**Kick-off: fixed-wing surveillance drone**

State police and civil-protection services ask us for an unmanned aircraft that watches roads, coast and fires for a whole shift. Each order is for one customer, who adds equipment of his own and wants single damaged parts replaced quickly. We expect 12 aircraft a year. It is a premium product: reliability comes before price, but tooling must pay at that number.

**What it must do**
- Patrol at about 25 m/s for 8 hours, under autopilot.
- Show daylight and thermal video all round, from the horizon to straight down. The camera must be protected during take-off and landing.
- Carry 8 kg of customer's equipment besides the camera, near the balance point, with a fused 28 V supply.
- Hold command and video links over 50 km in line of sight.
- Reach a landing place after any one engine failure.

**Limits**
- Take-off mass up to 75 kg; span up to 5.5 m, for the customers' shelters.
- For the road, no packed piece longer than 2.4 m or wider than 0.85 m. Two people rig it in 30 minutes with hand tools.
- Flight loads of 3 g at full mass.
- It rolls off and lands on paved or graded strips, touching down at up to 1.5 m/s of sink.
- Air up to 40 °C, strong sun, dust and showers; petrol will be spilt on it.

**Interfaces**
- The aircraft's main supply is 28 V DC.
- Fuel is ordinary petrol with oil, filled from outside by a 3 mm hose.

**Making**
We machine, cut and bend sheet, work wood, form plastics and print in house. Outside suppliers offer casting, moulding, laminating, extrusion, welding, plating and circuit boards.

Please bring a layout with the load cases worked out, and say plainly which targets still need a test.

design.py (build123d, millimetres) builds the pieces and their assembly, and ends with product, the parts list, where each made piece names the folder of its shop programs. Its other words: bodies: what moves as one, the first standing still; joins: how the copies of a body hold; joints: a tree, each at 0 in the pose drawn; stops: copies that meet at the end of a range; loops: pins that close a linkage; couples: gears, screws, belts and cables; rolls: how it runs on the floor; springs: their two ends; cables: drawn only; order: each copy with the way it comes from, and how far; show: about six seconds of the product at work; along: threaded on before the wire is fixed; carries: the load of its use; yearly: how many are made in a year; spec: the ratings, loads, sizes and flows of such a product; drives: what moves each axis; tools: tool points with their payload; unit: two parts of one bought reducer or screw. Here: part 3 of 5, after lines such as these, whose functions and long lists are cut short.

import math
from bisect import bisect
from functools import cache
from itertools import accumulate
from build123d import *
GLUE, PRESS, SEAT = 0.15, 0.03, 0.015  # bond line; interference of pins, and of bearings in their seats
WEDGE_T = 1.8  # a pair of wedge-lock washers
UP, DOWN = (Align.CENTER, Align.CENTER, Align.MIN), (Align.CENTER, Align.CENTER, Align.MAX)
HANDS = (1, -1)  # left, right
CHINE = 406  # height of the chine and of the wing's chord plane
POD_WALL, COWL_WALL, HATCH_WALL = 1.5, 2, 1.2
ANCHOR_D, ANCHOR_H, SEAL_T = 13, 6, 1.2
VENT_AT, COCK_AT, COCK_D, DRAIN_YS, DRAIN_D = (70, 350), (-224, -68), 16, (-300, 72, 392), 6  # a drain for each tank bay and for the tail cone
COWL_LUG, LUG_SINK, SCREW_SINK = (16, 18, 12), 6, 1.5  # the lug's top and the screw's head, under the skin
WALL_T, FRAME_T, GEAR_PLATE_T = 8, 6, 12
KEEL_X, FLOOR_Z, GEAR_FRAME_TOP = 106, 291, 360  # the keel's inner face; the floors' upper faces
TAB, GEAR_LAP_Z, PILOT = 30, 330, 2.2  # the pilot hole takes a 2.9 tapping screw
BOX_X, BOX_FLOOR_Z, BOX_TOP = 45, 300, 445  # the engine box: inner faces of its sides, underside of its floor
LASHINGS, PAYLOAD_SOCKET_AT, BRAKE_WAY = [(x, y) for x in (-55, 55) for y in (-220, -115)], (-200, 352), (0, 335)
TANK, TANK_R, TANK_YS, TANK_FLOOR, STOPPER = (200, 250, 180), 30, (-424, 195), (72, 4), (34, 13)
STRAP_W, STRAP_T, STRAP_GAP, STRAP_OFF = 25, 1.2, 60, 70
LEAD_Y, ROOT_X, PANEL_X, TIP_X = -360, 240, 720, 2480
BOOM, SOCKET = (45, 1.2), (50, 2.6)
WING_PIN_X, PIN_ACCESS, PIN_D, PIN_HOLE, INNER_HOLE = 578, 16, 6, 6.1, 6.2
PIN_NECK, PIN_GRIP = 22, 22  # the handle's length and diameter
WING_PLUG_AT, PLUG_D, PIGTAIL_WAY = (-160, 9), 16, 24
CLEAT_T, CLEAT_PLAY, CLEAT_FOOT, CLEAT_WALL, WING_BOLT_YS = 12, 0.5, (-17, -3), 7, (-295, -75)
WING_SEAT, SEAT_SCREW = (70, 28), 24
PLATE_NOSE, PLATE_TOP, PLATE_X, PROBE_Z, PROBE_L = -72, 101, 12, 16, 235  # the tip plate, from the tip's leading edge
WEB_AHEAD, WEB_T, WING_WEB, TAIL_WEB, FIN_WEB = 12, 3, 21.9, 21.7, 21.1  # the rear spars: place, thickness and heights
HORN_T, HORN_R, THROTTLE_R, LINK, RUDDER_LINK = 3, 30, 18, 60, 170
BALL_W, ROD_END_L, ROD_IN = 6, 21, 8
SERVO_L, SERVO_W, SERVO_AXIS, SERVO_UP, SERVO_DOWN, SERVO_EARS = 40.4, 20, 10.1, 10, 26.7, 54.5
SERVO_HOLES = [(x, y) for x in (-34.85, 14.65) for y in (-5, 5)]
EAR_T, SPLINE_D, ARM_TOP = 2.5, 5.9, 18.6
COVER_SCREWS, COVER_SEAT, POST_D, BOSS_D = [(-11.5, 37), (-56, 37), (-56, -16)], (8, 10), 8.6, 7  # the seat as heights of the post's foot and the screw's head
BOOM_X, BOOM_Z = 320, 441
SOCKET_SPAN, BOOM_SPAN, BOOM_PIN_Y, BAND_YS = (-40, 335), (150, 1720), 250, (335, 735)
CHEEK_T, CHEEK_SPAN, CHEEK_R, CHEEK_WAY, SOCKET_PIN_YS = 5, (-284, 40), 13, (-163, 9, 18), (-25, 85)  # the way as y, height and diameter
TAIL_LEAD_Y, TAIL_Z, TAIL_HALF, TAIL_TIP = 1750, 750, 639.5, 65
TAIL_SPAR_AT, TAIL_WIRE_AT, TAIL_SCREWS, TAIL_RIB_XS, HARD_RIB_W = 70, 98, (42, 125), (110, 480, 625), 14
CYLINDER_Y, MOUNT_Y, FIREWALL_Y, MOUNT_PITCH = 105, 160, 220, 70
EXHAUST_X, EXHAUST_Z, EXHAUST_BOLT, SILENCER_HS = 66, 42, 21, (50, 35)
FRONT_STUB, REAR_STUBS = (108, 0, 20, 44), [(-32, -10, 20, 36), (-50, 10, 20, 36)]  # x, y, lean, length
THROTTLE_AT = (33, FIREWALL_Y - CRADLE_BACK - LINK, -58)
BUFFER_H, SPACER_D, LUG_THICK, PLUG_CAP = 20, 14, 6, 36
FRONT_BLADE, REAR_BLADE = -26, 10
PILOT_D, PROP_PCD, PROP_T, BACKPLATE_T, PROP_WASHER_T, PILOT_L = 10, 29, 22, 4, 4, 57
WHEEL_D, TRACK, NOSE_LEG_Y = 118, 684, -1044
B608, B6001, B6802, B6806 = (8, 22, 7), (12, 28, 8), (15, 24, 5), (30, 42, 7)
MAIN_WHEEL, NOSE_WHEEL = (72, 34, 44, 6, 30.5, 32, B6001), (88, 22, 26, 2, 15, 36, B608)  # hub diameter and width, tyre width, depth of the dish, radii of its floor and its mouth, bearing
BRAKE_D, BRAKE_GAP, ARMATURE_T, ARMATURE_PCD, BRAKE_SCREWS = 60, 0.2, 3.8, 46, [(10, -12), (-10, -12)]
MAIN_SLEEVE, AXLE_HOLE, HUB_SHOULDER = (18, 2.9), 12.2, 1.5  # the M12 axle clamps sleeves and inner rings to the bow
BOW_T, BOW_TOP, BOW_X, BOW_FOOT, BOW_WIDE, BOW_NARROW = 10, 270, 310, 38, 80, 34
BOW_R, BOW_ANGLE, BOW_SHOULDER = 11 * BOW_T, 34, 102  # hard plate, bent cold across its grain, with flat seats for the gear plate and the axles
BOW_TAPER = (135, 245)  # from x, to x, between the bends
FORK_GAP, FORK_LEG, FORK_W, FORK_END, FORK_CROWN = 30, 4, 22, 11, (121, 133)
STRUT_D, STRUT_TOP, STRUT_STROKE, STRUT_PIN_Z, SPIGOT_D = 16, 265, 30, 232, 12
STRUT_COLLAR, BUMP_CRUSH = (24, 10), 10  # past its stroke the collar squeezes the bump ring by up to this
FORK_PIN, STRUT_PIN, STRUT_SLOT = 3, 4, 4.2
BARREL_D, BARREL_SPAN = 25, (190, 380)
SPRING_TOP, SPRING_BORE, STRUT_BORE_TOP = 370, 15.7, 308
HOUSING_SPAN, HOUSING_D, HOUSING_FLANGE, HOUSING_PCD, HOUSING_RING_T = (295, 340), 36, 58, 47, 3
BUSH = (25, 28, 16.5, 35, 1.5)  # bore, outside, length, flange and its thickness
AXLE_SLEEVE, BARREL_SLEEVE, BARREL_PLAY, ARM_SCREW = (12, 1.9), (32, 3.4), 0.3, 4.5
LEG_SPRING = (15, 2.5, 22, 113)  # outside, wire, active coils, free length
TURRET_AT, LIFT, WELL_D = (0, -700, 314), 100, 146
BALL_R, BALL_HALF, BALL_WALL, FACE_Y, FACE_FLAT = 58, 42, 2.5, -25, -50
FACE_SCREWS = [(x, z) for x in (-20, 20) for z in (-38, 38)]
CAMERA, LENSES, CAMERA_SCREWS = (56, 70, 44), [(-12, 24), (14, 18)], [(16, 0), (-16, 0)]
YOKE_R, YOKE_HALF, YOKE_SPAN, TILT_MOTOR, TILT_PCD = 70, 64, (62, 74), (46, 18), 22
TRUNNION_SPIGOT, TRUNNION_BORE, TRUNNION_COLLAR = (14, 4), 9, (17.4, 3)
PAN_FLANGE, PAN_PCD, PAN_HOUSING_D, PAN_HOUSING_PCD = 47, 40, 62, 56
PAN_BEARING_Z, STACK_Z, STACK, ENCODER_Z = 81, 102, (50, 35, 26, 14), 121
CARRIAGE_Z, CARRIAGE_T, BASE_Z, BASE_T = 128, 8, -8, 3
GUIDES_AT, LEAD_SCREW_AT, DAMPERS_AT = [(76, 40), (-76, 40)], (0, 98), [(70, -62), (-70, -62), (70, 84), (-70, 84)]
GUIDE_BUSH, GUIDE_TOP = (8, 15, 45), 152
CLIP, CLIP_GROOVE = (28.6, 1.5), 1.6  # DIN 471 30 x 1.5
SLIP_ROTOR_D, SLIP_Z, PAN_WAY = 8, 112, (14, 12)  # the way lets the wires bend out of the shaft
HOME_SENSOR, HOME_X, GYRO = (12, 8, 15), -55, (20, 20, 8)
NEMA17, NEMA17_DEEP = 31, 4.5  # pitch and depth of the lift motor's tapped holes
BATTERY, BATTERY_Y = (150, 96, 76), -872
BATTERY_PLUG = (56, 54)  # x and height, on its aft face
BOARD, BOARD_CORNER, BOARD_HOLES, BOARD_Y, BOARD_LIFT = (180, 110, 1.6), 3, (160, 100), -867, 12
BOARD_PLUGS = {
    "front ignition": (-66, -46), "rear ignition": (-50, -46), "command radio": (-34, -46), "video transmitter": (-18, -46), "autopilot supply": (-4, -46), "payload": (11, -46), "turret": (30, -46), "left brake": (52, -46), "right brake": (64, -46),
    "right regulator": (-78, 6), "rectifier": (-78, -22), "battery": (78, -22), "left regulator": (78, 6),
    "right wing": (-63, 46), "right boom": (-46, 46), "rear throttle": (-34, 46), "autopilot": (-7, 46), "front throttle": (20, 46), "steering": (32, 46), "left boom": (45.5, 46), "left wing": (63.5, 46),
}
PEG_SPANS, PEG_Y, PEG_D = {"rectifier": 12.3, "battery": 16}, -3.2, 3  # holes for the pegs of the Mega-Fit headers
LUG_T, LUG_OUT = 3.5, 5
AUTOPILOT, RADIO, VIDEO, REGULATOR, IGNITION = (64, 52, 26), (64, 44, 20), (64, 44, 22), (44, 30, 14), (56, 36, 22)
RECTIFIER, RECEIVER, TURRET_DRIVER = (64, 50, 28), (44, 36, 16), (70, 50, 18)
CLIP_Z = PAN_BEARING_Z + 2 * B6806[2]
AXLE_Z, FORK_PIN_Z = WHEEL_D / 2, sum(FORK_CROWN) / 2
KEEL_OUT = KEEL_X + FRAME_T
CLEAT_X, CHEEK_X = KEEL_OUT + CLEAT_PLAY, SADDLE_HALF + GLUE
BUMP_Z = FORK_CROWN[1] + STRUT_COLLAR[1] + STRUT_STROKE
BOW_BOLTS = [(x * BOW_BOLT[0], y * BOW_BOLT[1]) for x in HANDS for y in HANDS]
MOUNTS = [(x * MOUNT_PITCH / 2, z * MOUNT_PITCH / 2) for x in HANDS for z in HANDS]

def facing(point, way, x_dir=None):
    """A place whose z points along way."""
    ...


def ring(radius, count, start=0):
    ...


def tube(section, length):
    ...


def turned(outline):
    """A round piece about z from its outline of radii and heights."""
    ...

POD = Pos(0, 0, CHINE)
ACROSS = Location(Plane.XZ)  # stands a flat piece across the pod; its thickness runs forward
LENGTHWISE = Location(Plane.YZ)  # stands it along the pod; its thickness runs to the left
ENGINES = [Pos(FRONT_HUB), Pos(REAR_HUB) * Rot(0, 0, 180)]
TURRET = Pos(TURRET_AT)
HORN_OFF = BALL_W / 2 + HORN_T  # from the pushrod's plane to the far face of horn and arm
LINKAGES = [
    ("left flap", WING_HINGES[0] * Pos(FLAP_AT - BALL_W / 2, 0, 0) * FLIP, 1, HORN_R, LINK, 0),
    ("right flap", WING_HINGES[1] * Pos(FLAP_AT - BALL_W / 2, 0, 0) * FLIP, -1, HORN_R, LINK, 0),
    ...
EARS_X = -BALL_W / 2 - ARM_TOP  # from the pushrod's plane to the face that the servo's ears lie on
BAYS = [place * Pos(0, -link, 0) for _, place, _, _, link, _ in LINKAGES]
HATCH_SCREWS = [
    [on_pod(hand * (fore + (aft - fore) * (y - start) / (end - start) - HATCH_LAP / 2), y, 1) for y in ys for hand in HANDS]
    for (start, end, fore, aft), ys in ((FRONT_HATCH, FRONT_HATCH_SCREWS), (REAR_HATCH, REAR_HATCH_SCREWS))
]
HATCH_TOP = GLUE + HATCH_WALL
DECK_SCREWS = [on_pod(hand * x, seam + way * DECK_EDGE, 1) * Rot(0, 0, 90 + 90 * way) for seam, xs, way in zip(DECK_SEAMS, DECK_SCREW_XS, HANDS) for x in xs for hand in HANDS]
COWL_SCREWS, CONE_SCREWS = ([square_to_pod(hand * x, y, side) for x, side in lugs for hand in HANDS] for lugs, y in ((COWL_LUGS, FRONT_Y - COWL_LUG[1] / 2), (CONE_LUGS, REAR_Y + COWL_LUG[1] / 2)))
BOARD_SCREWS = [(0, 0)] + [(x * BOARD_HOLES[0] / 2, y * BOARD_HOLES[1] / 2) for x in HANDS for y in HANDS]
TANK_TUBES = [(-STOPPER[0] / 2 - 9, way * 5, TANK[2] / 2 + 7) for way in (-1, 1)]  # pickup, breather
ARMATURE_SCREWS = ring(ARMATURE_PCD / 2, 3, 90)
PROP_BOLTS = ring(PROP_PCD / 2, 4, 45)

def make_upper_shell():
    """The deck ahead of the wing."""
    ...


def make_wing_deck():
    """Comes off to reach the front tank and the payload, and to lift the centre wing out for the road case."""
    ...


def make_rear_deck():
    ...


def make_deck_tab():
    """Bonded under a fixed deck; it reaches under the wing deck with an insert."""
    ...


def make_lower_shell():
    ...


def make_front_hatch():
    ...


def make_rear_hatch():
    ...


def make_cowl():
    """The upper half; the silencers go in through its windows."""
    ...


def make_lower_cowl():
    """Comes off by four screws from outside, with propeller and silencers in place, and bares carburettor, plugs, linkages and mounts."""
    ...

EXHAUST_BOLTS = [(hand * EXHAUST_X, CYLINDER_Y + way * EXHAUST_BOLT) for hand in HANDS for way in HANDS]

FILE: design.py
def make_throttle():
    """The butterfly's shaft and lever, about the pushrod's plane."""
    with BuildPart() as throttle:
        with Locations(facing((-BALL_W / 2, 0, 0), (-1, 0, 0))):
            Cylinder(3, THROTTLE_AT[0] - BALL_W / 2 - 0.1, align=UP)
        with BuildSketch(Plane.YZ.offset(-HORN_OFF)):
            SlotCenterPoint((0, THROTTLE_R / 2), (0, 0), 9)
            with Locations((0, THROTTLE_R)):
                Circle(1.5, mode=Mode.SUBTRACT)
        extrude(amount=HORN_T)
    return throttle.part


def stub_place(stub, high):
    x, y, lean, _ = stub
    return Pos(x, y, high - 8) * Rot(0, lean, 0)


def silencer(start, end, high, ports, stubs):
    """A welded can on the exhaust flanges at ports, with stubs as (x, y, lean, length)."""
    with BuildPart() as inside:
        with Locations(((start + end) / 2, 0, 3)):
            Box(end - start - 3, 59, high - 4.5, align=UP)
        fillet(inside.edges(), 11.5)
        with Locations(*[(x, way * EXHAUST_BOLT, 0) for x in ports for way in HANDS]):
            Cylinder(4.5, high, align=UP, mode=Mode.SUBTRACT)
    with BuildPart() as can:
        with Locations(((start + end) / 2, 0, 1.5)):
            Box(end - start, 62, high - 1.5, align=UP)
        fillet(can.edges(), 13)
        with BuildSketch(Plane.XY.offset(0.6 * high)):  # seam
            with Locations(((start + end) / 2, 0)):
                RectangleRounded(end - start + 3, 65, 14.5)
        extrude(amount=2)
        with Locations(*[(x, 0, 0) for x in ports]):
            Box(25, 2 * EXHAUST_BOLT + 12, 10, align=UP)
        with Locations(*[(x, way * EXHAUST_BOLT, 5) for x in ports for way in HANDS]):
            Cylinder(5, high - 4.5, align=UP)
        pipes = [stub_place(stub, high) for stub in stubs]
        for place, stub in zip(pipes, stubs):
            with Locations(place):
                Cylinder(8.5, stub[3], align=UP)
        add(inside.part, mode=Mode.SUBTRACT)
        with Locations(*pipes):
            Cylinder(7.3, 70, align=UP, mode=Mode.SUBTRACT)
        with Locations(*[(x, 0, 0) for x in ports]):
            Cylinder(9, 8, align=UP, mode=Mode.SUBTRACT)
        with Locations(*[(x, way * EXHAUST_BOLT, 0) for x in ports for way in HANDS]):
            Hole(2.7)
    return can.part


def make_front_silencer():
    return silencer(40, 132, SILENCER_HS[0], [EXHAUST_X], [FRONT_STUB])


def make_rear_silencer():
    return silencer(-82, 82, SILENCER_HS[1], [EXHAUST_X, -EXHAUST_X], REAR_STUBS)


def make_exhaust_stack():
    return tube((19, 1), 42)


def make_isolator():
    """Rubber buffer 20 x 20 with two M6 studs."""
    return turned([(0, -18), (3, -18), (3, 0), (10, 0), (10, 2), (9, 6), (9, BUFFER_H - 6), (10, BUFFER_H - 2), (10, BUFFER_H), (3, BUFFER_H), (3, BUFFER_H + 18), (0, BUFFER_H + 18)])


def make_tank():
    with BuildPart() as inside:
        Box(*(size - 4 for size in TANK))
        fillet(inside.edges(), TANK_R - 2)
    with BuildPart() as tank:
        Box(*TANK)
        fillet(tank.edges(), TANK_R)
        tubes = [facing(mouth, (-1, 0, 0)) for mouth in TANK_TUBES]
        with Locations((0, 0, TANK[2] / 2 - 1)):
            Cylinder(STOPPER[0] / 2, STOPPER[1] + 1, align=UP)  # the stopper stands on top, so that a hose can come off without a spill
        with Locations(*tubes):
            Cylinder(2, 12, align=DOWN)
        add(inside.part, mode=Mode.SUBTRACT)
        with Locations(*tubes):
            Hole(1.5, -TANK_TUBES[0][0])
        with Locations(*[(0, y, z + 2) for _, y, z in TANK_TUBES]):
            Hole(2, 15)
    return tank.part


def strap(wide, high, corner, floor_half, floor_t):
    """Webbing round a load and under its floor, in the XY plane; y = 0 is the floor's upper face."""
    with BuildPart() as band:
        with BuildSketch():
            with BuildLine():
                Line((-floor_half, -floor_t), (floor_half, -floor_t))
                for hand in HANDS:
                    if floor_half < wide / 2:
                        low = RadiusArc((hand * (wide / 2 - corner * 0.3), corner * 0.286), (hand * wide / 2, corner), -hand * corner)
                        Line((hand * floor_half, -floor_t), low @ 0)
                    Line((hand * wide / 2, corner if floor_half < wide / 2 else -floor_t), (hand * wide / 2, high - corner))
                    RadiusArc((hand * wide / 2, high - corner), (hand * (wide / 2 - corner), high), -hand * corner)
                Line((corner - wide / 2, high), (wide / 2 - corner, high))
            inner = make_face()
            offset(amount=STRAP_T)
            add(inner, mode=Mode.SUBTRACT)
        extrude(amount=STRAP_W / 2, both=True)
        with Locations((0, high + STRAP_T / 2, 0)):  # buckle
            Box(30, 5, STRAP_W + 5, align=(Align.CENTER, Align.MIN, Align.CENTER))
    return band.part


def make_tank_strap():
    return strap(TANK[0], TANK[2], TANK_R, TANK_FLOOR[0] + 5, TANK_FLOOR[1])


def make_battery_strap():
    return strap(BATTERY[1], BATTERY[2], 4, BATTERY[1] / 2, FRAME_T)


def make_filler():
    return turned([(1.5, -22), (2, -22), (2, -10), (4.9, -10), (4.9, 0), (7, 0), (7, 1.5), (4, 3), (0, 3), (0, -8), (1.5, -8)])


def make_vent():
    return turned([(1.2, -12), (2, -12), (2, 0.05), (5, 0.05), (5, 1.5), (2, 3), (2, 30), (1.2, 30)])


COCK_BARBS = [facing((-18, 9 * (k - 1.5), -9), (-1, 0, 0)) for k in range(4)]  # filler, tank, front engine, rear engine


def make_fuel_cock():
    """Its knob stands outside, under the right wing's root. Shut, it cuts both engines off and leaves the filler open to the tank"""
    seat, neck = -POD_WALL - 2 * GLUE, (COCK_D - GLUE) / 2
    with BuildPart() as cock:
        add(turned([(0, seat - 2), (11, seat - 2), (11, seat), (neck, seat), (neck, 3), (0, 3)]))
        with Locations((0, 0, seat - 2)):
            Box(14, 36, 11, align=DOWN)
        with Locations((0, 0, 3)):
            Box(4, 15, 10, align=UP)
        with Locations(*COCK_BARBS):
            Cylinder(2, 11, align=DOWN)
            Hole(1.2, 9)
    return cock.part


# ======== Landing gear


def bow_line():
    """Corners of the bow's upper and outer face, left half."""
    return [(0, BOW_TOP), (BOW_SHOULDER, BOW_TOP), (BOW_X, BOW_TOP - (BOW_X - BOW_SHOULDER) * math.tan(math.radians(BOW_ANGLE))), (BOW_X, BOW_FOOT)]

def make_main_bow():
    corners = bow_line()
    with BuildPart() as bow:
        with BuildSketch(Plane.XZ):
            with BuildLine():
                line = FilletPolyline(*[(-x, z) for x, z in corners[:0:-1]], *corners[1:], radius=BOW_R + BOW_T)
                offset(amount=BOW_T, side=Side.RIGHT)
            make_face()
        extrude(amount=BOW_WIDE / 2, both=True)
        leg = math.radians(BOW_ANGLE)
        for hand in HANDS:
            way = Vector(hand * math.cos(leg), 0, -math.sin(leg))
            start, end = ((x - BOW_SHOULDER) / math.cos(leg) for x in BOW_TAPER)
            with BuildSketch(Plane((hand * BOW_SHOULDER, 0, BOW_TOP), x_dir=way, z_dir=way.cross(Vector(0, 1, 0)))):
                for way_y in HANDS:
                    Polygon(*[(s, way_y * y) for s, y in ((start, BOW_WIDE / 2), (end, BOW_NARROW / 2), (400, BOW_NARROW / 2), (400, BOW_WIDE), (start, BOW_WIDE))][::way_y], align=None)
            extrude(amount=100, both=True, mode=Mode.SUBTRACT)
        with Locations(*[(x, y, BOW_TOP) for x, y in BOW_BOLTS]):
            Hole(3.3, 20)
        with Locations(facing((0, 0, AXLE_Z), (1, 0, 0))):
            Cylinder(AXLE_HOLE / 2, 2 * BOW_X + 2, mode=Mode.SUBTRACT)
        with Locations(*[facing((0, y, AXLE_Z + z), (1, 0, 0)) for y, z in BRAKE_SCREWS]):
            Cylinder(2.25, 2 * BOW_X + 2, mode=Mode.SUBTRACT)
    return bow.part


def hub_outline(wheel):
    """Dished on both sides, with a seat for a ball bearing in each."""
    rim, half, dish, bearing = wheel[0] / 2, wheel[1] / 2, wheel[3], wheel[6]
    seat, floor = (bearing[1] - SEAT) / 2, half - dish - bearing[2]
    side = [(bearing[1] / 2 - HUB_SHOULDER, floor), (seat, floor), (seat, half - dish - 0.4), (seat + 0.4, half - dish), (wheel[4], half - dish), (wheel[5], half), (rim - 0.5, half), (rim, half - 0.5)]
    return side + [(r, -z) for r, z in side[::-1]]


def make_main_hub():
    with BuildPart() as hub:
        add(turned(hub_outline(MAIN_WHEEL)))
        with Locations(*ARMATURE_SCREWS):
            Hole(1.7)
    return hub.part


def brake_depth():
    return TRACK / 2 - bearing_out(MAIN_WHEEL) - ARMATURE_T - BRAKE_GAP - BOW_X


def make_brake_magnet():
    """Stands on the bow's leg and just enters the hub's dish."""
    with BuildPart() as magnet:
        Cylinder(BRAKE_D / 2, brake_depth(), align=UP)
        Hole(MAIN_SLEEVE[0] / 2 + 0.1)
        with Locations(*BRAKE_SCREWS):
            Cylinder(2, 8, align=UP, mode=Mode.SUBTRACT)
    return magnet.part


def make_brake_armature():
    with BuildPart() as armature:
        Cylinder(BRAKE_D / 2, ARMATURE_T, align=DOWN)
        Hole(15)
        with Locations(*ARMATURE_SCREWS):
            Hole(1.5)
    return armature.part


def make_nose_hub():
    return turned(hub_outline(NOSE_WHEEL))


def tyre(wheel):
    rim, half = wheel[0] / 2, wheel[2] / 2
    with BuildPart() as part:
        with BuildSketch(Plane.XZ) as section:
            with Locations((rim + 0.03, 0)):
                Rectangle(WHEEL_D / 2 - rim - 0.03, 2 * half, align=(Align.MIN, Align.CENTER))
            fillet(section.vertices().group_by(Axis.X)[-1], 0.7 * (WHEEL_D / 2 - rim))
            chamfer(section.vertices().group_by(Axis.X)[0], half - wheel[1] / 2)
        revolve(axis=Axis.Z)
    return part.part


def make_main_tyre():
    return tyre(MAIN_WHEEL)


def make_nose_tyre():
    return tyre(NOSE_WHEEL)


def bearing_out(wheel):
    """From a wheel's middle to the outer face of its bearings."""
    return wheel[1] / 2 - wheel[3]


def make_main_inner_sleeve():
    return tube(MAIN_SLEEVE, 2 * (bearing_out(MAIN_WHEEL) - B6001[2]))


def make_nose_inner_sleeve():
    return tube(AXLE_SLEEVE, 2 * (bearing_out(NOSE_WHEEL) - B608[2]))


def make_main_outer_sleeve():
    return tube(MAIN_SLEEVE, TRACK / 2 - bearing_out(MAIN_WHEEL) - BOW_X)


def make_nose_outer_sleeve():
    return tube(AXLE_SLEEVE, FORK_GAP / 2 - bearing_out(NOSE_WHEEL))


def fork_face():
    """The fork seen from ahead, about the axle."""
    half, top = FORK_GAP / 2 + FORK_LEG, FORK_CROWN[1] - AXLE_Z
    with BuildSketch() as face:
        with Locations((0, (top - FORK_END) / 2)):
            Rectangle(2 * half, top + FORK_END)
        fillet(face.vertices().group_by(Axis.Y)[-1], 7)
        with Locations((0, FORK_CROWN[0] - AXLE_Z)):
            RectangleRounded(FORK_GAP, 120, 6, align=(Align.CENTER, Align.MAX), mode=Mode.SUBTRACT)
    return face.sketch


def make_fork():
    with BuildPart() as fork:
        extrude(fork_face(), amount=FORK_W / 2, both=True)
        with Locations(facing((0, 0, 0), (1, 0, 0))):
            Hole(4.1)
        with Locations(facing((0, FORK_CROWN[0] - AXLE_Z - 1, 0), (0, 1, 0))):
            Cylinder(SPIGOT_D / 2, 20, align=UP, mode=Mode.SUBTRACT)
        with Locations((0, FORK_PIN_Z - AXLE_Z, 0)):
            Hole((FORK_PIN - PRESS) / 2)
    return fork.part


def strut_outline():
    foot, collar, r = FORK_CROWN[0] + 0.5, FORK_CROWN[1], STRUT_D / 2 - 0.025
    spigot, (wide, high) = (SPIGOT_D + PRESS) / 2, STRUT_COLLAR
    return [(0, foot), (spigot - 0.5, foot), (spigot, foot + 0.5), (spigot, collar), (wide / 2, collar), (wide / 2, collar + high), (r, collar + high), (r, STRUT_TOP - 0.5), (r - 0.5, STRUT_TOP), (0, STRUT_TOP)]


def make_strut():
    """The slot takes the cross pin that steers the strut and keeps it in; it is long enough never to strike the pin in a landing"""
    with BuildPart() as strut:
        add(turned(strut_outline()))
        with BuildSketch(Plane.XZ):
            with Locations((0, STRUT_PIN_Z - (STRUT_STROKE + BUMP_CRUSH) / 2)):
                SlotCenterToCenter(STRUT_STROKE + BUMP_CRUSH + STRUT_PIN - STRUT_SLOT, STRUT_SLOT, rotation=90)
        extrude(amount=STRUT_D, both=True, mode=Mode.SUBTRACT)
        with Locations(facing((0, 0, FORK_PIN_Z), (0, 1, 0))):
            Hole(FORK_PIN / 2)
    return strut.part


def barrel_outline():
    (foot, top), r, seat = BARREL_SPAN, BARREL_D / 2 - 0.025, HOUSING_SPAN[0] - BUSH[4]
    return [(STRUT_D / 2, foot), (r - 1, foot), (r, foot + 1), (r, seat - 4), (16, seat - 4), (16, seat), (r, seat), (r, top - 0.5), (r - 0.5, top), (0, top), (0, SPRING_TOP), (SPRING_BORE / 2, SPRING_TOP), (SPRING_BORE / 2, STRUT_BORE_TOP), (STRUT_D / 2, STRUT_BORE_TOP)]


def make_barrel():
    with BuildPart() as barrel:
        add(turned(barrel_outline()))
        with Locations(facing((0, 0, STRUT_PIN_Z), (0, 1, 0))):
            Hole((STRUT_PIN - PRESS) / 2)
        with Locations((0, ARM_SCREW, BARREL_SPAN[1]), (0, -ARM_SCREW, BARREL_SPAN[1])):
            Hole(2, BARREL_SPAN[1] - SPRING_TOP + 1)
    return barrel.part


def housing_outline():
    (foot, top), bore, r = HOUSING_SPAN, BUSH[1] / 2, HOUSING_D / 2
    return [(bore + 0.5, foot), (HOUSING_FLANGE / 2, foot), (HOUSING_FLANGE / 2, BOX_FLOOR_Z), (r, BOX_FLOOR_Z), (r, top - 0.5), (r - 0.5, top), (bore, top), (bore, foot + 0.5)]


def make_leg_housing():
    with BuildPart() as housing:
        add(turned(housing_outline()))
        with Locations(*[(x, y, BOX_FLOOR_Z) for x, y in ring(HOUSING_PCD / 2, 4, 45)]):
            Hole(2)
    return housing.part


def make_housing_ring():
    """Spreads the load of the housing's screws over the plywood."""
    with BuildPart() as part:
        Cylinder(HOUSING_FLANGE / 2, HOUSING_RING_T, align=UP)
        Hole(HOUSING_D / 2 + 0.3)
        with Locations(*ring(HOUSING_PCD / 2, 4, 45)):
            Hole(2.25)
    return part.part


def make_barrel_sleeve():
    return tube(BARREL_SLEEVE, BARREL_SPAN[1] - HOUSING_SPAN[1] - BUSH[4] - BARREL_PLAY)


def make_steering_arm():
    with BuildPart() as arm:
        with BuildSketch():
            Circle(BARREL_SLEEVE[0] / 2)
            SlotCenterPoint((-HORN_R / 2, 0), (0, 0), 11)
            with Locations((-HORN_R, 0)):
                Circle(1.5, mode=Mode.SUBTRACT)
            with Locations((0, ARM_SCREW), (0, -ARM_SCREW)):
                Circle(2.15, mode=Mode.SUBTRACT)
        extrude(amount=HORN_T)
    return arm.part


def make_leg_spring():
    return tube(LEG_SPRING[:2], SPRING_TOP - STRUT_TOP)


def make_bump_ring():
    return tube((BARREL_D, (BARREL_D - STRUT_D) / 2 - 0.2), BARREL_SPAN[0] - BUMP_Z)


def make_leg_bush():
    bore, outside, length, flange, thick = BUSH
    end, r = thick - length, outside / 2
    return turned([(bore / 2, thick - 0.45), (bore / 2 + 0.45, thick), (flange / 2 - 0.2, thick), (flange / 2, thick - 0.2), (flange / 2, 0), (r, 0), (r, end + 1.2), (r - 0.7, end), (bore / 2, end)])


# ======== Camera turret: origin where pan and tilt cross, the camera looking along -y


def ball():
    """The whole ball with its flats and the bosses inside."""
    with BuildPart() as room:
        Sphere(BALL_R - BALL_WALL, rotation=(0, 90, 0))
        with Locations((0, (FACE_FLAT + BALL_WALL + CAMERA[1] / 2) / 2, 0)):
            Box(2 * BALL_HALF - 8, CAMERA[1] / 2 - FACE_FLAT - BALL_WALL, 2 * BALL_R, mode=Mode.INTERSECT)
        with Locations(*[(x, FACE_Y - 4, z * 1.2) for x, z in FACE_SCREWS]):
            Box(13, 32, 26, mode=Mode.SUBTRACT)
    with BuildPart() as part:
        Sphere(BALL_R, rotation=(0, 90, 0))
        with Locations((0, (FACE_FLAT + CAMERA[1] / 2 + 4) / 2, 0)):
            Box(2 * BALL_HALF, CAMERA[1] / 2 + 4 - FACE_FLAT, 2 * BALL_R + 2, mode=Mode.INTERSECT)
        add(room.part, mode=Mode.SUBTRACT)
    return part.part


TILT_SCREWS = ring(TILT_PCD / 2, 3, 90)


def make_camera_shell():
    with BuildPart() as shell:
        add(ball())
        split(bisect_by=Plane.XZ.offset(-FACE_Y), keep=Keep.BOTTOM)
        with Locations(facing((0, 0, 0), (-1, 0, 0))):
            Cylinder(TRUNNION_SPIGOT[0] / 2 + GLUE, BALL_R, align=UP, mode=Mode.SUBTRACT)
        for y, z in TILT_SCREWS:
            with Locations(facing((0, y, z), (1, 0, 0))):
                Cylinder(1.7, BALL_R, align=UP, mode=Mode.SUBTRACT)
                Cylinder(2, BALL_R, align=DOWN, mode=Mode.SUBTRACT)  # for the driver
        with Locations(*[facing((x, FACE_Y, z), (0, 1, 0)) for x, z in FACE_SCREWS]):
            Cylinder(PILOT / 2 + 0.05, 10, align=UP, mode=Mode.SUBTRACT)
        with Locations(*[facing((x, 0, z), (0, 1, 0)) for x, z in CAMERA_SCREWS]):
            Cylinder(1.7, BALL_R, align=UP, mode=Mode.SUBTRACT)
    return shell.part


def trunnion_outline():
    (spigot, deep), (collar, high), bore, seat = TRUNNION_SPIGOT, TRUNNION_COLLAR, TRUNNION_BORE / 2, B6802[0] / 2 - 0.015
    end = high + B6802[2] + 0.5
    return [(bore, -deep), (spigot / 2 - 0.4, -deep), (spigot / 2, 0.4 - deep), (spigot / 2, 0), (collar / 2, 0), (collar / 2, high), (seat, high), (seat, end - 0.5), (seat - 0.5, end), (bore, end)]


def make_trunnion():
    """Bonded into the ball; it slips into the tilt bearing, and the camera's lead passes through it."""
    return turned(trunnion_outline())


def make_trunnion_grommet():
    """Keeps the camera's lead off the metal as the ball tilts."""
    return tube((TRUNNION_BORE - 0.05, 1), TRUNNION_SPIGOT[1] + TRUNNION_COLLAR[1] + B6802[2] + 1)


def make_camera_face():
    with BuildPart() as face:
        add(ball())
        split(bisect_by=Plane.XZ.offset(-FACE_Y))
        for x, d in LENSES:
            with Locations(facing((x, FACE_FLAT, 0), (0, 1, 0))):
                Cylinder(d / 2 - 1, 5, align=UP, mode=Mode.SUBTRACT)
                Cylinder(d / 2 + GLUE, 1.5, align=UP, mode=Mode.SUBTRACT)
        with Locations(*[facing((x, FACE_Y, z), (0, -1, 0)) for x, z in FACE_SCREWS]):
            Cylinder(1.6, 10, align=UP, mode=Mode.SUBTRACT)
            with Locations((0, 0, 3)):
                Cylinder(3.3, 30, align=UP, mode=Mode.SUBTRACT)
    return face.part


def make_daylight_window():
    with BuildPart() as pane:
        Cylinder(LENSES[0][1] / 2, 1.5, align=UP)
    return pane.part


def make_thermal_window():
    with BuildPart() as pane:
        Cylinder(LENSES[1][1] / 2, 1.5, align=UP)
    return pane.part


def make_camera():
    with BuildPart() as camera:
        with Locations((0, 8, 0)):
            Box(CAMERA[0], CAMERA[1] - 16, CAMERA[2])
        fillet(camera.edges().filter_by(Axis.Y), 5)
        for x, d in LENSES:
            with Locations(facing((x, 0, 0), (0, -1, 0))):
                Cylinder(d / 2 + 1, -FACE_FLAT - 5, align=UP)
        with Locations(*[facing((x, CAMERA[1] / 2, z), (0, 1, 0)) for x, z in CAMERA_SCREWS]):
            Hole(1.5, 7)
    return camera.part


def make_gyro():
    with BuildPart() as gyro:
        Box(*GYRO, align=UP)
    return gyro.part


ARM_FACE = BALL_HALF + 1
ARM_SCREWS = [(y, sum(YOKE_SPAN) / 2) for y in (-25, 25)]
PAN_SCREWS = ring(PAN_PCD / 2, 3, 90)


def yoke_body():
    """The disc with both arms, and the ways for their wires."""
    with BuildPart() as yoke:
        with BuildSketch(Plane.YZ):
            with BuildLine():
                cheek = ThreePointArc((-27, -8), (0, -28), (27, -8))
                Polyline(cheek @ 1, (48, YOKE_SPAN[0] - 2), (YOKE_R + 1, YOKE_SPAN[0]), (YOKE_R + 1, YOKE_SPAN[1]), (-YOKE_R - 1, YOKE_SPAN[1]), (-YOKE_R - 1, YOKE_SPAN[0]), (-48, YOKE_SPAN[0] - 2), cheek @ 0)
            make_face()
        extrude(amount=YOKE_HALF, both=True)
        Cylinder(YOKE_R, 200, mode=Mode.INTERSECT)
        with Locations((0, 0, YOKE_SPAN[0])):
            Box(2 * ARM_FACE, 200, 200, align=DOWN, mode=Mode.SUBTRACT)
        with Locations((0, 0, YOKE_SPAN[1])):
            Box(2 * YOKE_HALF - 8, 7, 8, align=DOWN, mode=Mode.SUBTRACT)
            with Locations((56, 0, 0), (-56, 0, 0)):
                Cylinder(3.4, YOKE_SPAN[1], align=DOWN, mode=Mode.SUBTRACT)
    return yoke.part


def make_yoke():
    with BuildPart() as yoke:
        add(yoke_body())
        split(bisect_by=Plane.YZ.offset(-ARM_FACE))
        with Locations(facing((BALL_HALF, 0, 0), (1, 0, 0))):
            Cylinder(TILT_MOTOR[0] / 2 + 1, TILT_MOTOR[1], align=UP, mode=Mode.SUBTRACT)
        with Locations(*[facing((BALL_HALF, y, z), (1, 0, 0)) for y, z in TILT_SCREWS]):
            Cylinder(1.7, 30, align=UP, mode=Mode.SUBTRACT)
        with Locations(*[facing((-ARM_FACE, y, z), (1, 0, 0)) for y, z in ARM_SCREWS]):
            Cylinder(2.5, 10, align=UP, mode=Mode.SUBTRACT)
        with Locations(*[(x, y, sum(YOKE_SPAN) / 2) for x, y in PAN_SCREWS]):
            Cylinder(1.7, 20, mode=Mode.SUBTRACT)
            Cylinder(3.3, 10, align=DOWN, mode=Mode.SUBTRACT)
    return yoke.part


def make_yoke_arm():
    """Comes off to free the ball."""
    with BuildPart() as arm:
        add(yoke_body())
        split(bisect_by=Plane.YZ.offset(-ARM_FACE), keep=Keep.BOTTOM)
        with Locations(facing((-ARM_FACE, 0, 0), (-1, 0, 0))):
            Cylinder(B6802[1] / 2 + GLUE, 2 + B6802[2], align=UP, mode=Mode.SUBTRACT)
            Cylinder(10.5, 18, align=UP, mode=Mode.SUBTRACT)
        with Locations(*[facing((-ARM_FACE, y, z), (-1, 0, 0)) for y, z in ARM_SCREWS]):
            Cylinder(2.25, 10, align=UP, mode=Mode.SUBTRACT)
            with Locations((0, 0, 6)):
                Cylinder(4, 30, align=UP, mode=Mode.SUBTRACT)
    return arm.part


def make_tilt_rotor():
    with BuildPart() as rotor:
        add(turned([(0, 0), (TILT_MOTOR[0] / 2, 0), (TILT_MOTOR[0] / 2, 10), (4, 10), (4, 15), (0, 15)]))
        with Locations(*TILT_SCREWS):
            Cylinder(1.5, 6, align=UP, mode=Mode.SUBTRACT)
    return rotor.part


def make_tilt_stator():
    with BuildPart() as stator:
        add(turned([(4.03, 10.1), (TILT_MOTOR[0] / 2, 10.1), (TILT_MOTOR[0] / 2, TILT_MOTOR[1]), (0, TILT_MOTOR[1]), (0, 15.1), (4.03, 15.1)]))
        with Locations(*[(x, y, TILT_MOTOR[1]) for x, y in TILT_SCREWS]):
            Hole(1.5, 6)
    return stator.part


def pan_shaft_outline():
    foot, r, rotor = YOKE_SPAN[1], (B6806[0] + SEAT) / 2, STACK[2] / 2 - 0.02
    return [(PAN_WAY[0] / 2, foot), (PAN_FLANGE / 2, foot), (PAN_FLANGE / 2, foot + 4), (r + 1.5, foot + 4), (r + 1.5, PAN_BEARING_Z), (r, PAN_BEARING_Z), (r, CLIP_Z), (CLIP[0] / 2, CLIP_Z), (CLIP[0] / 2, CLIP_Z + CLIP_GROOVE), (r, CLIP_Z + CLIP_GROOVE),
            (r, STACK_Z - 2.5), (r - 0.5, STACK_Z - 2), (rotor + 1, STACK_Z - 2), (rotor + 1, STACK_Z), (rotor, STACK_Z), (rotor, ENCODER_Z), (9.98, ENCODER_Z), (9.98, ENCODER_Z + 2.5), (PAN_WAY[0] / 2, ENCODER_Z + 2.5),
            (PAN_WAY[0] / 2, SLIP_Z - 1), (SLIP_ROTOR_D / 2 + 0.05, SLIP_Z - 1), (SLIP_ROTOR_D / 2 + 0.05, foot + PAN_WAY[1]), (PAN_WAY[0] / 2, foot + PAN_WAY[1])]


def make_pan_shaft():
    with BuildPart() as shaft:
        add(turned(pan_shaft_outline()))
        with Locations(*[(x, y, YOKE_SPAN[1]) for x, y in PAN_SCREWS]):
            Hole(1.5)
    return shaft.part


def pan_housing_outline():
    foot, seat, stator, r = PAN_BEARING_Z - 2, (B6806[1] - SEAT) / 2, STACK[0] / 2 + 0.02, PAN_HOUSING_D / 2
    return [(seat - 1.5, foot), (r - 5, foot), (r, foot + 14), (r, CARRIAGE_Z), (stator + 0.4, CARRIAGE_Z), (stator, CARRIAGE_Z - 0.4), (stator, STACK_Z), (stator - 1.3, STACK_Z), (stator - 1.3, CLIP_Z + 1), (seat + 0.4, CLIP_Z + 1), (seat, CLIP_Z + 0.6), (seat, PAN_BEARING_Z), (seat - 1.5, PAN_BEARING_Z)]


HOUSING_SCREWS = ring(PAN_HOUSING_PCD / 2, 4, 45)


def make_pan_housing():
    with BuildPart() as housing:
        add(turned(pan_housing_outline()))
        with Locations(*[(x, y, CARRIAGE_Z) for x, y in HOUSING_SCREWS]):
            Hole(1.5, 10)
    return housing.part


def make_pan_stator():
    outside, gap, _, long = STACK
    return turned([(gap / 2, 0), (gap / 2 + 1, 0), (gap / 2 + 1, -4), (outside / 2 - 1.6, -4), (outside / 2 - 1.6, 0), (outside / 2, 0), (outside / 2, long), (outside / 2 - 1.6, long), (outside / 2 - 1.6, long + 4), (gap / 2 + 1, long + 4), (gap / 2 + 1, long), (gap / 2, long)])


def make_pan_rotor():
    return tube((STACK[1] - 1.2, (STACK[1] - 1.2 - STACK[2]) / 2), STACK[3])


def make_encoder_ring():
    return tube((34, 7), 2.5)


def make_encoder_reader():
    return tube((42, 13), CARRIAGE_Z - ENCODER_Z - 3)


def make_slip_ring():
    top = CARRIAGE_Z + CARRIAGE_T
    return turned([(SLIP_ROTOR_D / 2 + 0.03, SLIP_Z), (6.2, SLIP_Z), (6.2, top), (12, top), (12, top + 2.5), (0, top + 2.5), (0, SLIP_Z + 10), (SLIP_ROTOR_D / 2 + 0.03, SLIP_Z + 10)])


def make_slip_rotor():
    return turned([(0, SLIP_Z - 8), (SLIP_ROTOR_D / 2, SLIP_Z - 8), (SLIP_ROTOR_D / 2, SLIP_Z + 9.9), (0, SLIP_Z + 9.9)])


NUT_SCREWS = [(LEAD_SCREW_AT[0] + hand * 8, LEAD_SCREW_AT[1]) for hand in HANDS]
MOTOR_SCREWS = [(LEAD_SCREW_AT[0] + x * NEMA17 / 2, LEAD_SCREW_AT[1] + y * NEMA17 / 2) for x in HANDS for y in HANDS]
GUIDE_LONG = GUIDE_TOP - BASE_Z - BASE_T


def make_carriage():
    with BuildPart() as carriage:
        with BuildSketch() as outline:
            Polygon((-30, -36), (30, -36), (93, 30), (93, 52), (14, 116), (-14, 116), (-93, 52), (-93, 30), align=None)
            fillet(outline.vertices(), 12)
            Circle(6.3, mode=Mode.SUBTRACT)
            with Locations(*GUIDES_AT):
                Circle(GUIDE_BUSH[1] / 2, mode=Mode.SUBTRACT)
            with Locations(LEAD_SCREW_AT):
                Circle(5.2, mode=Mode.SUBTRACT)
            with Locations(*NUT_SCREWS, *HOUSING_SCREWS):
                Circle(1.7, mode=Mode.SUBTRACT)
            with Locations((0, 56)):
                SlotOverall(84, 30, mode=Mode.SUBTRACT)
            with Locations((0, -21)):  # way for the pan motor's leads
                Circle(3.5, mode=Mode.SUBTRACT)
        extrude(amount=CARRIAGE_T)
    return carriage.part


def make_turret_base():
    with BuildPart() as base:
        with BuildSketch() as outline:
            Polygon((-45, -90), (45, -90), (88, -66), (88, 96), (28, 122), (-28, 122), (-88, 96), (-88, -66), align=None)
            fillet(outline.vertices(), 12)
            Circle(WELL_D / 2, mode=Mode.SUBTRACT)
            with Locations(*DAMPERS_AT, *GUIDES_AT):
                Circle(2.15, mode=Mode.SUBTRACT)
            with Locations(*MOTOR_SCREWS):
                Circle(1.7, mode=Mode.SUBTRACT)
            with Locations(LEAD_SCREW_AT):
                Circle(11.2, mode=Mode.SUBTRACT)
        extrude(amount=BASE_T)
    return base.part


def make_guide_bridge():
    with BuildPart() as bridge:
        with BuildSketch():
            SlotCenterToCenter(2 * GUIDES_AT[0][0], 16)
            with Locations(*[(x, 0) for x, _ in GUIDES_AT]):
                Circle(2.15, mode=Mode.SUBTRACT)
        extrude(amount=BASE_T)
    return bridge.part


def make_home_sensor():
    """Hangs under the guide bridge and sees the carriage just before it is home."""
    with BuildPart() as sensor:
        Box(*HOME_SENSOR, align=DOWN)
    return sensor.part


def make_guide_stop():
    return tube(AXLE_SLEEVE, GUIDE_LONG - GUIDE_BUSH[2] - LIFT)


def make_guide_rod():
    return turned([(0, 10), (2, 10), (2, 0), (3.98, 0), (3.98, GUIDE_LONG), (2, GUIDE_LONG), (2, GUIDE_LONG - 10), (0, GUIDE_LONG - 10)])


def make_guide_bush():
    return turned([(GUIDE_BUSH[0] / 2, 0), (GUIDE_BUSH[1] / 2 - 0.015, 0), (GUIDE_BUSH[1] / 2 - 0.015, GUIDE_BUSH[2]), (GUIDE_BUSH[0] / 2, GUIDE_BUSH[2])])


def make_lift_motor():
    """NEMA 17 face."""
    with BuildPart() as motor:
        Box(42.3, 42.3, 40, align=DOWN)
        chamfer(motor.edges().filter_by(Axis.Z), 4)
        Cylinder(11, 2, align=UP)
        Hole(4.03, 20)
        Cylinder(4.03, 2, align=UP, mode=Mode.SUBTRACT)
        with GridLocations(NEMA17, NEMA17, 2, 2):
            Hole(1.5, NEMA17_DEEP)
    return motor.part


def make_lift_screw():
    return turned([(0, -19.9), (4, -19.9), (4, 150), (0, 150)])


def make_lift_nut():
    with BuildPart() as nut:
        add(turned([(4.03, -3.5), (11, -3.5), (11, 0), (5.1, 0), (5.1, 10), (4.03, 10)]))
        with Locations((8, 0), (-8, 0)):
            Hole(1.5)
    return nut.part


def make_damper():
    """Rubber buffer 15 x 15 with two M4 studs."""
    return turned([(0, -10), (2, -10), (2, 0), (7.5, 0), (7, 7.5), (7.5, 15), (2, 15), (2, 25), (0, 25)])


# ======== Electrics


def make_power_board():
    with BuildPart() as board:
        with BuildSketch():
            RectangleRounded(*BOARD[:2], BOARD_CORNER)
            with Locations(*BOARD_SCREWS):
                Circle(1.6, mode=Mode.SUBTRACT)
            for plug, pitch in PEG_SPANS.items():
                with Locations(Vector(BOARD_PLUGS[plug]) + (0, PEG_Y)):
                    with GridLocations(pitch, 0, 2, 1):
                        Circle(PEG_D / 2, mode=Mode.SUBTRACT)
        extrude(amount=BOARD[2])
    return board.part


def make_board_post():
    with BuildPart() as post:
        with BuildSketch():
            RegularPolygon(2.75, 6, major_radius=False)
            Circle(1.5, mode=Mode.SUBTRACT)
        extrude(amount=BOARD_LIFT)
    return post.part


def sealed_unit(size, fins=0):
    """A housing with a lug at each end and a keyed socket on top of each."""
    long, wide, high = size
    with BuildPart() as unit:
        Box(long, wide, high, align=UP)
        fillet(unit.edges().filter_by(Axis.Z), 3)
        with BuildSketch():
            SlotCenterToCenter(long + 2 * LUG_OUT, 10)
            with GridLocations(long + 2 * LUG_OUT, 0, 2, 1):
                Circle(1.6, mode=Mode.SUBTRACT)
        extrude(amount=LUG_T)
        if fins:
            with Locations((0, 0, high)):
                with GridLocations(0, 6, 1, fins):
                    Box(long - 30, 3, 4, align=DOWN, mode=Mode.SUBTRACT)
        with Locations(*[(hand * (long / 2 - 8), 0, high) for hand in HANDS]):
            Box(8, 18, 4, align=UP)
    return unit.part


def make_autopilot():
    return sealed_unit(AUTOPILOT)


def make_command_radio():
    return sealed_unit(RADIO, 6)


def make_video_transmitter():
    return sealed_unit(VIDEO, 6)


def make_regulator():
    return sealed_unit(REGULATOR, 4)


def make_ignition_unit():
    return sealed_unit(IGNITION)


def make_rectifier():
    return sealed_unit(RECTIFIER, 7)


def make_satellite_receiver():
    return sealed_unit(RECEIVER)


def make_turret_driver():
    return sealed_unit(TURRET_DRIVER)


def make_battery():
    with BuildPart() as pack:
        Box(*BATTERY, align=UP)
        fillet(pack.edges().filter_by(Axis.X).group_by(Axis.Z)[-1], 4)
        with Locations((BATTERY_PLUG[0], BATTERY[1] / 2, BATTERY_PLUG[1])):
            Box(20, 8, 10)
    return pack.part


def make_receptacle():
    """Socket of a keyed circular connector; z = 0 is its face. At a wing or boom it hangs on its lead and latches on the plug, so it takes none of the joint's load."""
    return turned([(0, -18), (PLUG_D / 2, -18), (PLUG_D / 2, 0), (6.1, 0), (6.1, -9), (0, -9)])


def make_plug():
    return turned([(0, -8.5), (6, -8.5), (6, 0.3), (PLUG_D / 2, 0.3), (PLUG_D / 2, 16), (0, 16)])


def blade_aerial(rows, stem):
    """Oval sections as height, setback, length and thickness, on a stem that passes the skin."""
    with BuildPart() as aerial:
        for z, back, long, thick in rows:
            with BuildSketch(Plane.XY.offset(z)):
                with Locations((0, back)):
                    Ellipse(thick / 2, long / 2)
        loft(ruled=True)
        with Locations((0, 0, 1)):
            Cylinder(3.9, stem, align=DOWN)
    return aerial.part


def make_whip_aerial():
    return blade_aerial([(0.05, 0, 84, 20), (10, -3, 62, 16), (30, -7, 40, 12), (65, -12, 22, 9), (110, -16, 11, 7), (180, -20, 6, 5)], 8)


def make_blade_aerial():
    return blade_aerial([(0.05, 0, 62, 22), (20, 2, 54, 18), (28, 1, 14, 8), (58, 0, 8, 6)], 5)


def make_stub_aerial():
    with BuildPart() as aerial:
        add(turned([(0, -4), (3, -4), (3, 0.05), (5, 0.05), (5, 3), (1.5, 5), (1.5, 34), (0, 34)]))
        with Locations((0, 0, 35)):
            Sphere(4)
    return aerial.part


def make_static_wick():
    return turned([(0, -36), (2, -36), (2, 12), (0, 12)])


def make_air_probe():
    return turned([(1, -PROBE_L), (1.5, -PROBE_L), (3.5, 12 - PROBE_L), (3.5, 0), (2.5, 0), (2.5, 40), (1, 40)])


def make_boom_band():
    return tube((BOOM[0] + 3, 1.48), 12)


def make_switch():
    with BuildPart() as switch:
        with Locations((0, 0, -2)):
            Box(8, 13, 10, align=DOWN)
            with Locations((0, 4, -10), (0, -4, -10)):
                Box(2, 0.8, 5, align=DOWN)
        add(turned([(0, -2), (3, -2), (3, 5), (1.35, 5), (1.6, 14), (0, 14.7)]))
    return switch.part


# ======== Servos and linkages


def make_servo():
    middle = SERVO_AXIS - SERVO_L / 2
    with BuildPart() as case:
        with Locations((middle, 0, -SERVO_DOWN)):
            Box(SERVO_L, SERVO_W, SERVO_UP + SERVO_DOWN, align=UP)
        fillet(case.edges().filter_by(Axis.Z), 1)
        with BuildSketch():
            with Locations((middle, 0)):
                RectangleRounded(SERVO_EARS, SERVO_W, 1.6)
            with Locations(*SERVO_HOLES):
                Circle(1.7, mode=Mode.SUBTRACT)
        extrude(amount=EAR_T)
        with Locations((0, 0, SERVO_UP)):
            Cylinder(6.5, 1.6, align=UP)
            with Locations((0, 0, 1.6)):
                Hole(SPLINE_D / 2 + 0.03, 8)
    return case.part


def servo_output(radius):
    """The splined output with its clamped arm, which points along y and is tapped M3."""
    with BuildPart() as output:
        add(turned([(0, 3.7), (SPLINE_D / 2, 3.7), (SPLINE_D / 2, 11.7), (5, 11.7), (5, ARM_TOP), (2.7, ARM_TOP), (2.7, ARM_TOP + 1.5), (0, ARM_TOP + 1.5)]))
        with BuildSketch(Plane.XY.offset(ARM_TOP - HORN_T)):
            SlotCenterPoint((0, radius / 2), (0, 0), 8)
            with Locations((0, radius)):
                Circle(1.5, mode=Mode.SUBTRACT)
        extrude(amount=HORN_T)
    return output.part


def make_servo_arm():
    return servo_output(HORN_R)


def make_short_servo_arm():
    return servo_output(THROTTLE_R)


def make_rod_end():
    """The ball's bore runs along z and the tapped shank along y."""
    with BuildPart() as end:
        Cylinder(6, 4.5)
        with Locations(facing((0, 5, 0), (0, 1, 0))):
            Cylinder(2.2, 4, align=UP)
            add(turned([(0, 1.5), (2.2, 1.5), (2.9, 4), (2.9, ROD_END_L - 5), (1.5, ROD_END_L - 5), (1.5, ROD_END_L - 15), (0, ROD_END_L - 15)]))
        Sphere(4, mode=Mode.SUBTRACT)
    return end.part


def make_rod_ball():
    with BuildPart() as ball_part:
        Sphere(3.97)
        Box(10, 10, BALL_W, mode=Mode.INTERSECT)
        Hole(1.5)
    return ball_part.part


def rod_length(link):
    return link - 2 * (ROD_END_L - ROD_IN)


def make_pushrod(link):
    return turned([(0, 0), (1.5, 0), (1.5, -rod_length(link)), (0, -rod_length(link))])


# ======== Standard parts

PITCH = {3: 0.5, 4: 0.7, 5: 0.8, 6: 1, 8: 1.25}
CAP_HEADS = {3: (5.5, 2.5), 4: (7, 3), 5: (8.5, 4), 6: (10, 5), 12: (18, 10)}  # across, key
BUTTON_HEADS = {3: (5.7, 1.65, 2), 4: (7.6, 2.2, 2.5), 5: (9.5, 2.75, 3), 8: (14, 4.4, 5)}  # across, high, key
PLAIN_NUTS = {3: (5.5, 1.5), 4: (7, 3.2), 6: (10, 3)}  # across flats, height
WEDGE_WASHERS = {5: (9, 1.8), 6: (10.8, 2.15)}  # outside, width of the ring
LOCK_NUTS = {3: (5.5, 2.4, 4), 4: (7, 3.2, 5), 6: (10, 5.2, 7), 8: (13, 6.8, 9.2), 12: (18, 10.8, 14.4)}  # across flats, hexagon, whole height


def screw(d, length, head, key):
    with BuildPart() as part:
        add(turned([(0, -length), (0.38 * d, -length), (d / 2, 0.12 * d - length), (d / 2, 0), *head, (0, head[-1][1])]))
        with BuildSketch(Plane.XY.offset(head[-1][1])):
            RegularPolygon(key / 2, 6, major_radius=False)
        extrude(amount=-0.55 * head[-1][1], mode=Mode.SUBTRACT)
    return part.part


def make_cap_screw(d, length):
    across, key = CAP_HEADS[d]
    return screw(d, length, [(across / 2, 0), (across / 2, 0.9 * d), (0.45 * across, d)], key)


def make_button_screw(d, length):
    across, high, key = BUTTON_HEADS[d]
    return screw(d, length, [(across / 2, 0), (across / 2, 0.15 * high), (0.455 * across, 0.4 * high), (0.62 * key, high)], key)


def make_tapping_screw(length):
    return turned([(0, -length), (0.3, -length), (1.45, 2.3 - length), (1.45, 0), (2.75, 0), (2.75, 1.4), (1.8, 2.4), (0, 2.4)])


def make_lock_nut(d):
    flats, hexagon, high = LOCK_NUTS[d]
    with BuildPart() as nut:
        with BuildSketch():
            RegularPolygon(flats / 2, 6, major_radius=False)
        extrude(amount=hexagon)
        Cylinder(0.46 * flats, high, align=UP)
        Hole(d / 2)
    return nut.part


def make_plain_nut(d):
    flats, high = PLAIN_NUTS[d]
    with BuildPart() as nut:
        with BuildSketch():
            RegularPolygon(flats / 2, 6, major_radius=False)
            Circle(d / 2, mode=Mode.SUBTRACT)
        extrude(amount=high)
    return nut.part


def make_washer():
    """ISO 7089 M6."""
    return tube((12, 2.8), 1.6)


def make_wedge_washer(d):
    return tube(WEDGE_WASHERS[d], WEDGE_T)


def make_insert():
    """Heat-set, M4."""
    return turned([(2, 0), (2.5, 0), (2.5, -6), (2, -6)])


def make_grommet(hole, lip):
    r = hole / 2
    return turned([(r - 2, -2), (r + lip, -2), (r + lip, 0), (r, 0), (r, WALL_T), (r + lip, WALL_T), (r + lip, WALL_T + 2), (r - 2, WALL_T + 2)])


def make_cheek_bush():
    """Keeps the leads off the edge of a cheek's hole."""
    r = (CHEEK_WAY[2] - GLUE) / 2
    return turned([(r - 0.9, -0.8), (r + 1.5, -0.8), (r + 1.5, 0), (r, 0), (r, CHEEK_T + 0.5), (r - 0.9, CHEEK_T + 0.5)])


def make_sealing_washer():
    """Keeps rain out under a hatch screw's head; drawn as squeezed, from 1.5."""
    return tube((6.5, 1.7), SEAL_T)


def make_anchor_nut():
    """Bonded under the skin, tapped M3."""
    return turned([(1.5, 0), (ANCHOR_D / 2, 0), (ANCHOR_D / 2, -1), (3.5, -1), (3.5, -ANCHOR_H), (1.5, -ANCHOR_H)])


def make_dowel(d, length):
    return turned([(0, 0), (0.4 * d, 0), (d / 2, 0.1 * d), (d / 2, length - 0.1 * d), (0.4 * d, length), (0, length)])


def make_lock_pin(grip):
    """Ball lock pin; two fingers hold its collar while the thumb presses the button."""
    r = PIN_D / 2
    with BuildPart() as pin:
        add(turned([(0, -grip - 7), (r - 0.9, -grip - 7), (r, -grip - 6), (r, 0), (5.5, 0), (5.5, PIN_NECK), (PIN_GRIP / 2, PIN_NECK), (PIN_GRIP / 2, PIN_NECK + 3), (3, PIN_NECK + 4), (3, PIN_NECK + 8), (0, PIN_NECK + 8)]))
        with Locations((r - 0.8, 0, -grip - 1.1), (0.8 - r, 0, -grip - 1.1)):
            Sphere(1.25)
    return pin.part


def make_inner_ring(size):
    bore, outside, wide = size
    return tube((bore + 0.32 * (outside - bore), 0.16 * (outside - bore)), wide)


def make_outer_ring(size):
    """With the balls and their seals."""
    bore, outside, wide = size
    seal, race = (bore + 0.32 * (outside - bore)) / 2 + 0.03, outside / 2 - 0.16 * (outside - bore)
    return turned([(seal, 0.3), (race, 0.3), (race, 0), (outside / 2, 0), (outside / 2, wide), (race, wide), (race, wide - 0.3), (seal, wide - 0.3)])


def make_circlip():
    with BuildPart() as clip:
        add(tube((35, (35 - CLIP[0]) / 2), CLIP[1]))
        with Locations((16, 0, 0)):
            Box(8, 3, 5, mode=Mode.SUBTRACT)
    return clip.part


# ======== Places of the copies


def span(hand, x, y, z):
    """A tube's end at x on that side; the tube runs outboard."""
    return facing((hand * x, y, CHINE + z), (hand, 0, 0), (0, 0, 1)) * Rot(0, 0, 90)

def rib_place(hand, x, thick, lead=LEAD_Y, z=CHINE):
    return Pos(hand * x - thick * (hand < 0), lead, z) * LENGTHWISE


def frame_place(y):
    """A frame whose aft face lies at y."""
    return Pos(0, y, CHINE) * ACROSS


def knee_places(y):
    return [Pos(0, y, 0) * Rot(0, 0, 90 - 90 * hand) * frame_place(FRAME_T / 2) for hand in HANDS]


WING = Pos(0, LEAD_Y, CHINE)
TAIL = Pos(0, TAIL_LEAD_Y, TAIL_Z)
LEG = Pos(0, NOSE_LEG_Y, 0)
AFT, AHEAD, LEFT, RIGHT, UPWARD, DOWNWARD = (0, 1, 0), (0, -1, 0), (1, 0, 0), (-1, 0, 0), (0, 0, 1), (0, 0, -1)
REAR_SPAR = Pos(0, -WEB_AHEAD, 0) * Rot(90, 0, 0)
ALONG_HINGE = Rot(0, 90, 0)
BOOMS = [facing((hand * BOOM_X, 0, BOOM_Z), AFT, LEFT) for hand in HANDS]
# Where each pushrod meets its horn and its arm; z runs along the balls' bores
EYES = [place * facing((0, y, down * radius), LEFT, (0, 0, way)) for _, place, down, radius, link, _ in LINKAGES for y, way in ((0, 1), (-link, -1))]
RODS = [eye * facing((0, ROD_END_L - ROD_IN, 0), AHEAD) for eye in EYES[::2]]
ARMS = [bay * facing((EARS_X, 0, 0), LEFT, (0, down, 0)) for bay, (_, _, down, *_) in zip(BAYS, LINKAGES)]
COVER_BOLTS = [bay * facing((x, y, down * COVER_SEAT[1]), (0, 0, down)) for bay, (_, _, down, *_) in zip(BAYS[:7], LINKAGES) for x, y in COVER_SCREWS]
SILENCER_BOLTS = [engine * Pos(x, y, EXHAUST_Z + high + 0.5) for engine, high in zip(ENGINES, SILENCER_HS) for x, y in EXHAUST_BOLTS]
HUBS = [engine * facing((0, 0, 0), AHEAD, LEFT) * Rot(0, 0, -blade) for engine, blade in zip(ENGINES, (FRONT_BLADE, REAR_BLADE))]
STANDOFFS = [engine * facing((x, FIREWALL_Y, z), AHEAD) for engine in ENGINES for x, z in MOUNTS]
HUB_BOLTS = [hub * Pos(x, y, BACKPLATE_T + PROP_T + PROP_WASHER_T) for hub in HUBS for x, y in PROP_BOLTS]
ENGINE_BOLTS = [at * Pos(0, 0, FIREWALL_Y - MOUNT_Y + LUG_THICK) for at in STANDOFFS]
GEAR_BOLTS = [facing((x, y, BOW_TOP - BOW_T), DOWNWARD) for x, y in BOW_BOLTS]
WHEELS = [(facing((hand * TRACK / 2, 0, AXLE_Z), (hand, 0, 0), (0, hand, 0)), MAIN_WHEEL) for hand in HANDS] + [(facing((0, NOSE_LEG_Y, AXLE_Z), RIGHT), NOSE_WHEEL)]
WHEEL_BEARINGS = [place * Pos(0, 0, z) for place, wheel in WHEELS for z in (bearing_out(wheel) - wheel[6][2], -bearing_out(wheel))]
TILT = TURRET * facing((BALL_HALF, 0, 0), LEFT, AFT)
TRUNNION = TURRET * facing((-BALL_HALF, 0, 0), RIGHT)
PAN_BEARINGS = [TURRET * Pos(0, 0, PAN_BEARING_Z + k * B6806[2]) for k in range(2)]
PLUGS = [span(hand, PANEL_X - 0.3, *WING_PLUG_AT) for hand in HANDS] + [boom * Pos(0, 0, BOOM_SPAN[0] - 0.3) for boom in BOOMS]
TAIL_BOLTS = [Pos(hand * BOOM_X, TAIL_LEAD_Y + y, TAIL_Z) for hand in HANDS for y in TAIL_SCREWS]
DECK_TABS = [POD * at * Pos(0, 0, -POD_WALL - GLUE) for at in DECK_SCREWS]
COWL_BOLTS = [POD * at for at in COWL_SCREWS + CONE_SCREWS]
COWL_SEATS = [at * Pos(0, 0, -LUG_SINK) for at in COWL_BOLTS]
WING_SEATS = [facing((hand * KEEL_OUT, y, CHINE + CLEAT_FOOT[0] - WING_SEAT[1] / 2), (hand, 0, 0), AFT) for hand in HANDS for y in WING_BOLT_YS]
WING_BOLTS = [Pos(hand * (CLEAT_X + CLEAT_T / 2), y, CHINE + CLEAT_FOOT[1]) for hand in HANDS for y in WING_BOLT_YS]
BRAKES = [facing((hand * BOW_X, 0, AXLE_Z), (hand, 0, 0), (0, hand, 0)) for hand in HANDS]
PAYLOAD_SOCKET = facing((KEEL_X, *PAYLOAD_SOCKET_AT), RIGHT)
GYRO_AT = TURRET * Pos(0, 8, CAMERA[2] / 2)
STACKS = [ENGINES[1] * Pos(0, CYLINDER_Y, EXHAUST_Z) * stub_place(stub, SILENCER_HS[1]) * Pos(0, 0, 14) for stub in REAR_STUBS]
TANKS = [Pos(0, y, FLOOR_Z + TANK_FLOOR[1] + TANK[2] / 2) for y in TANK_YS]
TIPS = [Pos(hand * TIP_X, LEAD_Y, CHINE) for hand in HANDS]


def placed(places, piece):
    return [place * piece for place in places]


def on_wedges(places):
    return [place * Pos(0, 0, WEDGE_T) for place in places]


if __name__ == "__main__":
    assembly = Compound(children=[
        POD * make_lower_shell(),  # Lower shell-1
        POD * make_upper_shell(),  # Upper shell-1
        POD * make_wing_deck(),  # Wing deck-1
        POD * make_rear_deck(),  # Rear deck-1
        *placed(DECK_TABS, make_deck_tab()),  # Deck tab
        *placed(DECK_TABS, make_insert()),  # Deck insert
        *placed([POD * at for at in DECK_SCREWS], make_button_screw(4, 8)),  # Deck screw
        POD * make_front_hatch(),  # Front hatch-1
        POD * make_rear_hatch(),  # Rear hatch-1
        *placed([POD * at * Pos(0, 0, -POD_WALL - GLUE) for hatch in HATCH_SCREWS for at in hatch], make_anchor_nut()),  # Anchor nut
        *placed([POD * at * Pos(0, 0, HATCH_TOP) for hatch in HATCH_SCREWS for at in hatch], make_sealing_washer()),  # Sealing washer
        *placed([POD * at * Pos(0, 0, HATCH_TOP + SEAL_T) for hatch in HATCH_SCREWS for at in hatch], make_button_screw(3, 10)),  # Hatch screw
        POD * make_cowl(),  # Cowl-1
        POD * make_lower_cowl(),  # Lower cowl-1
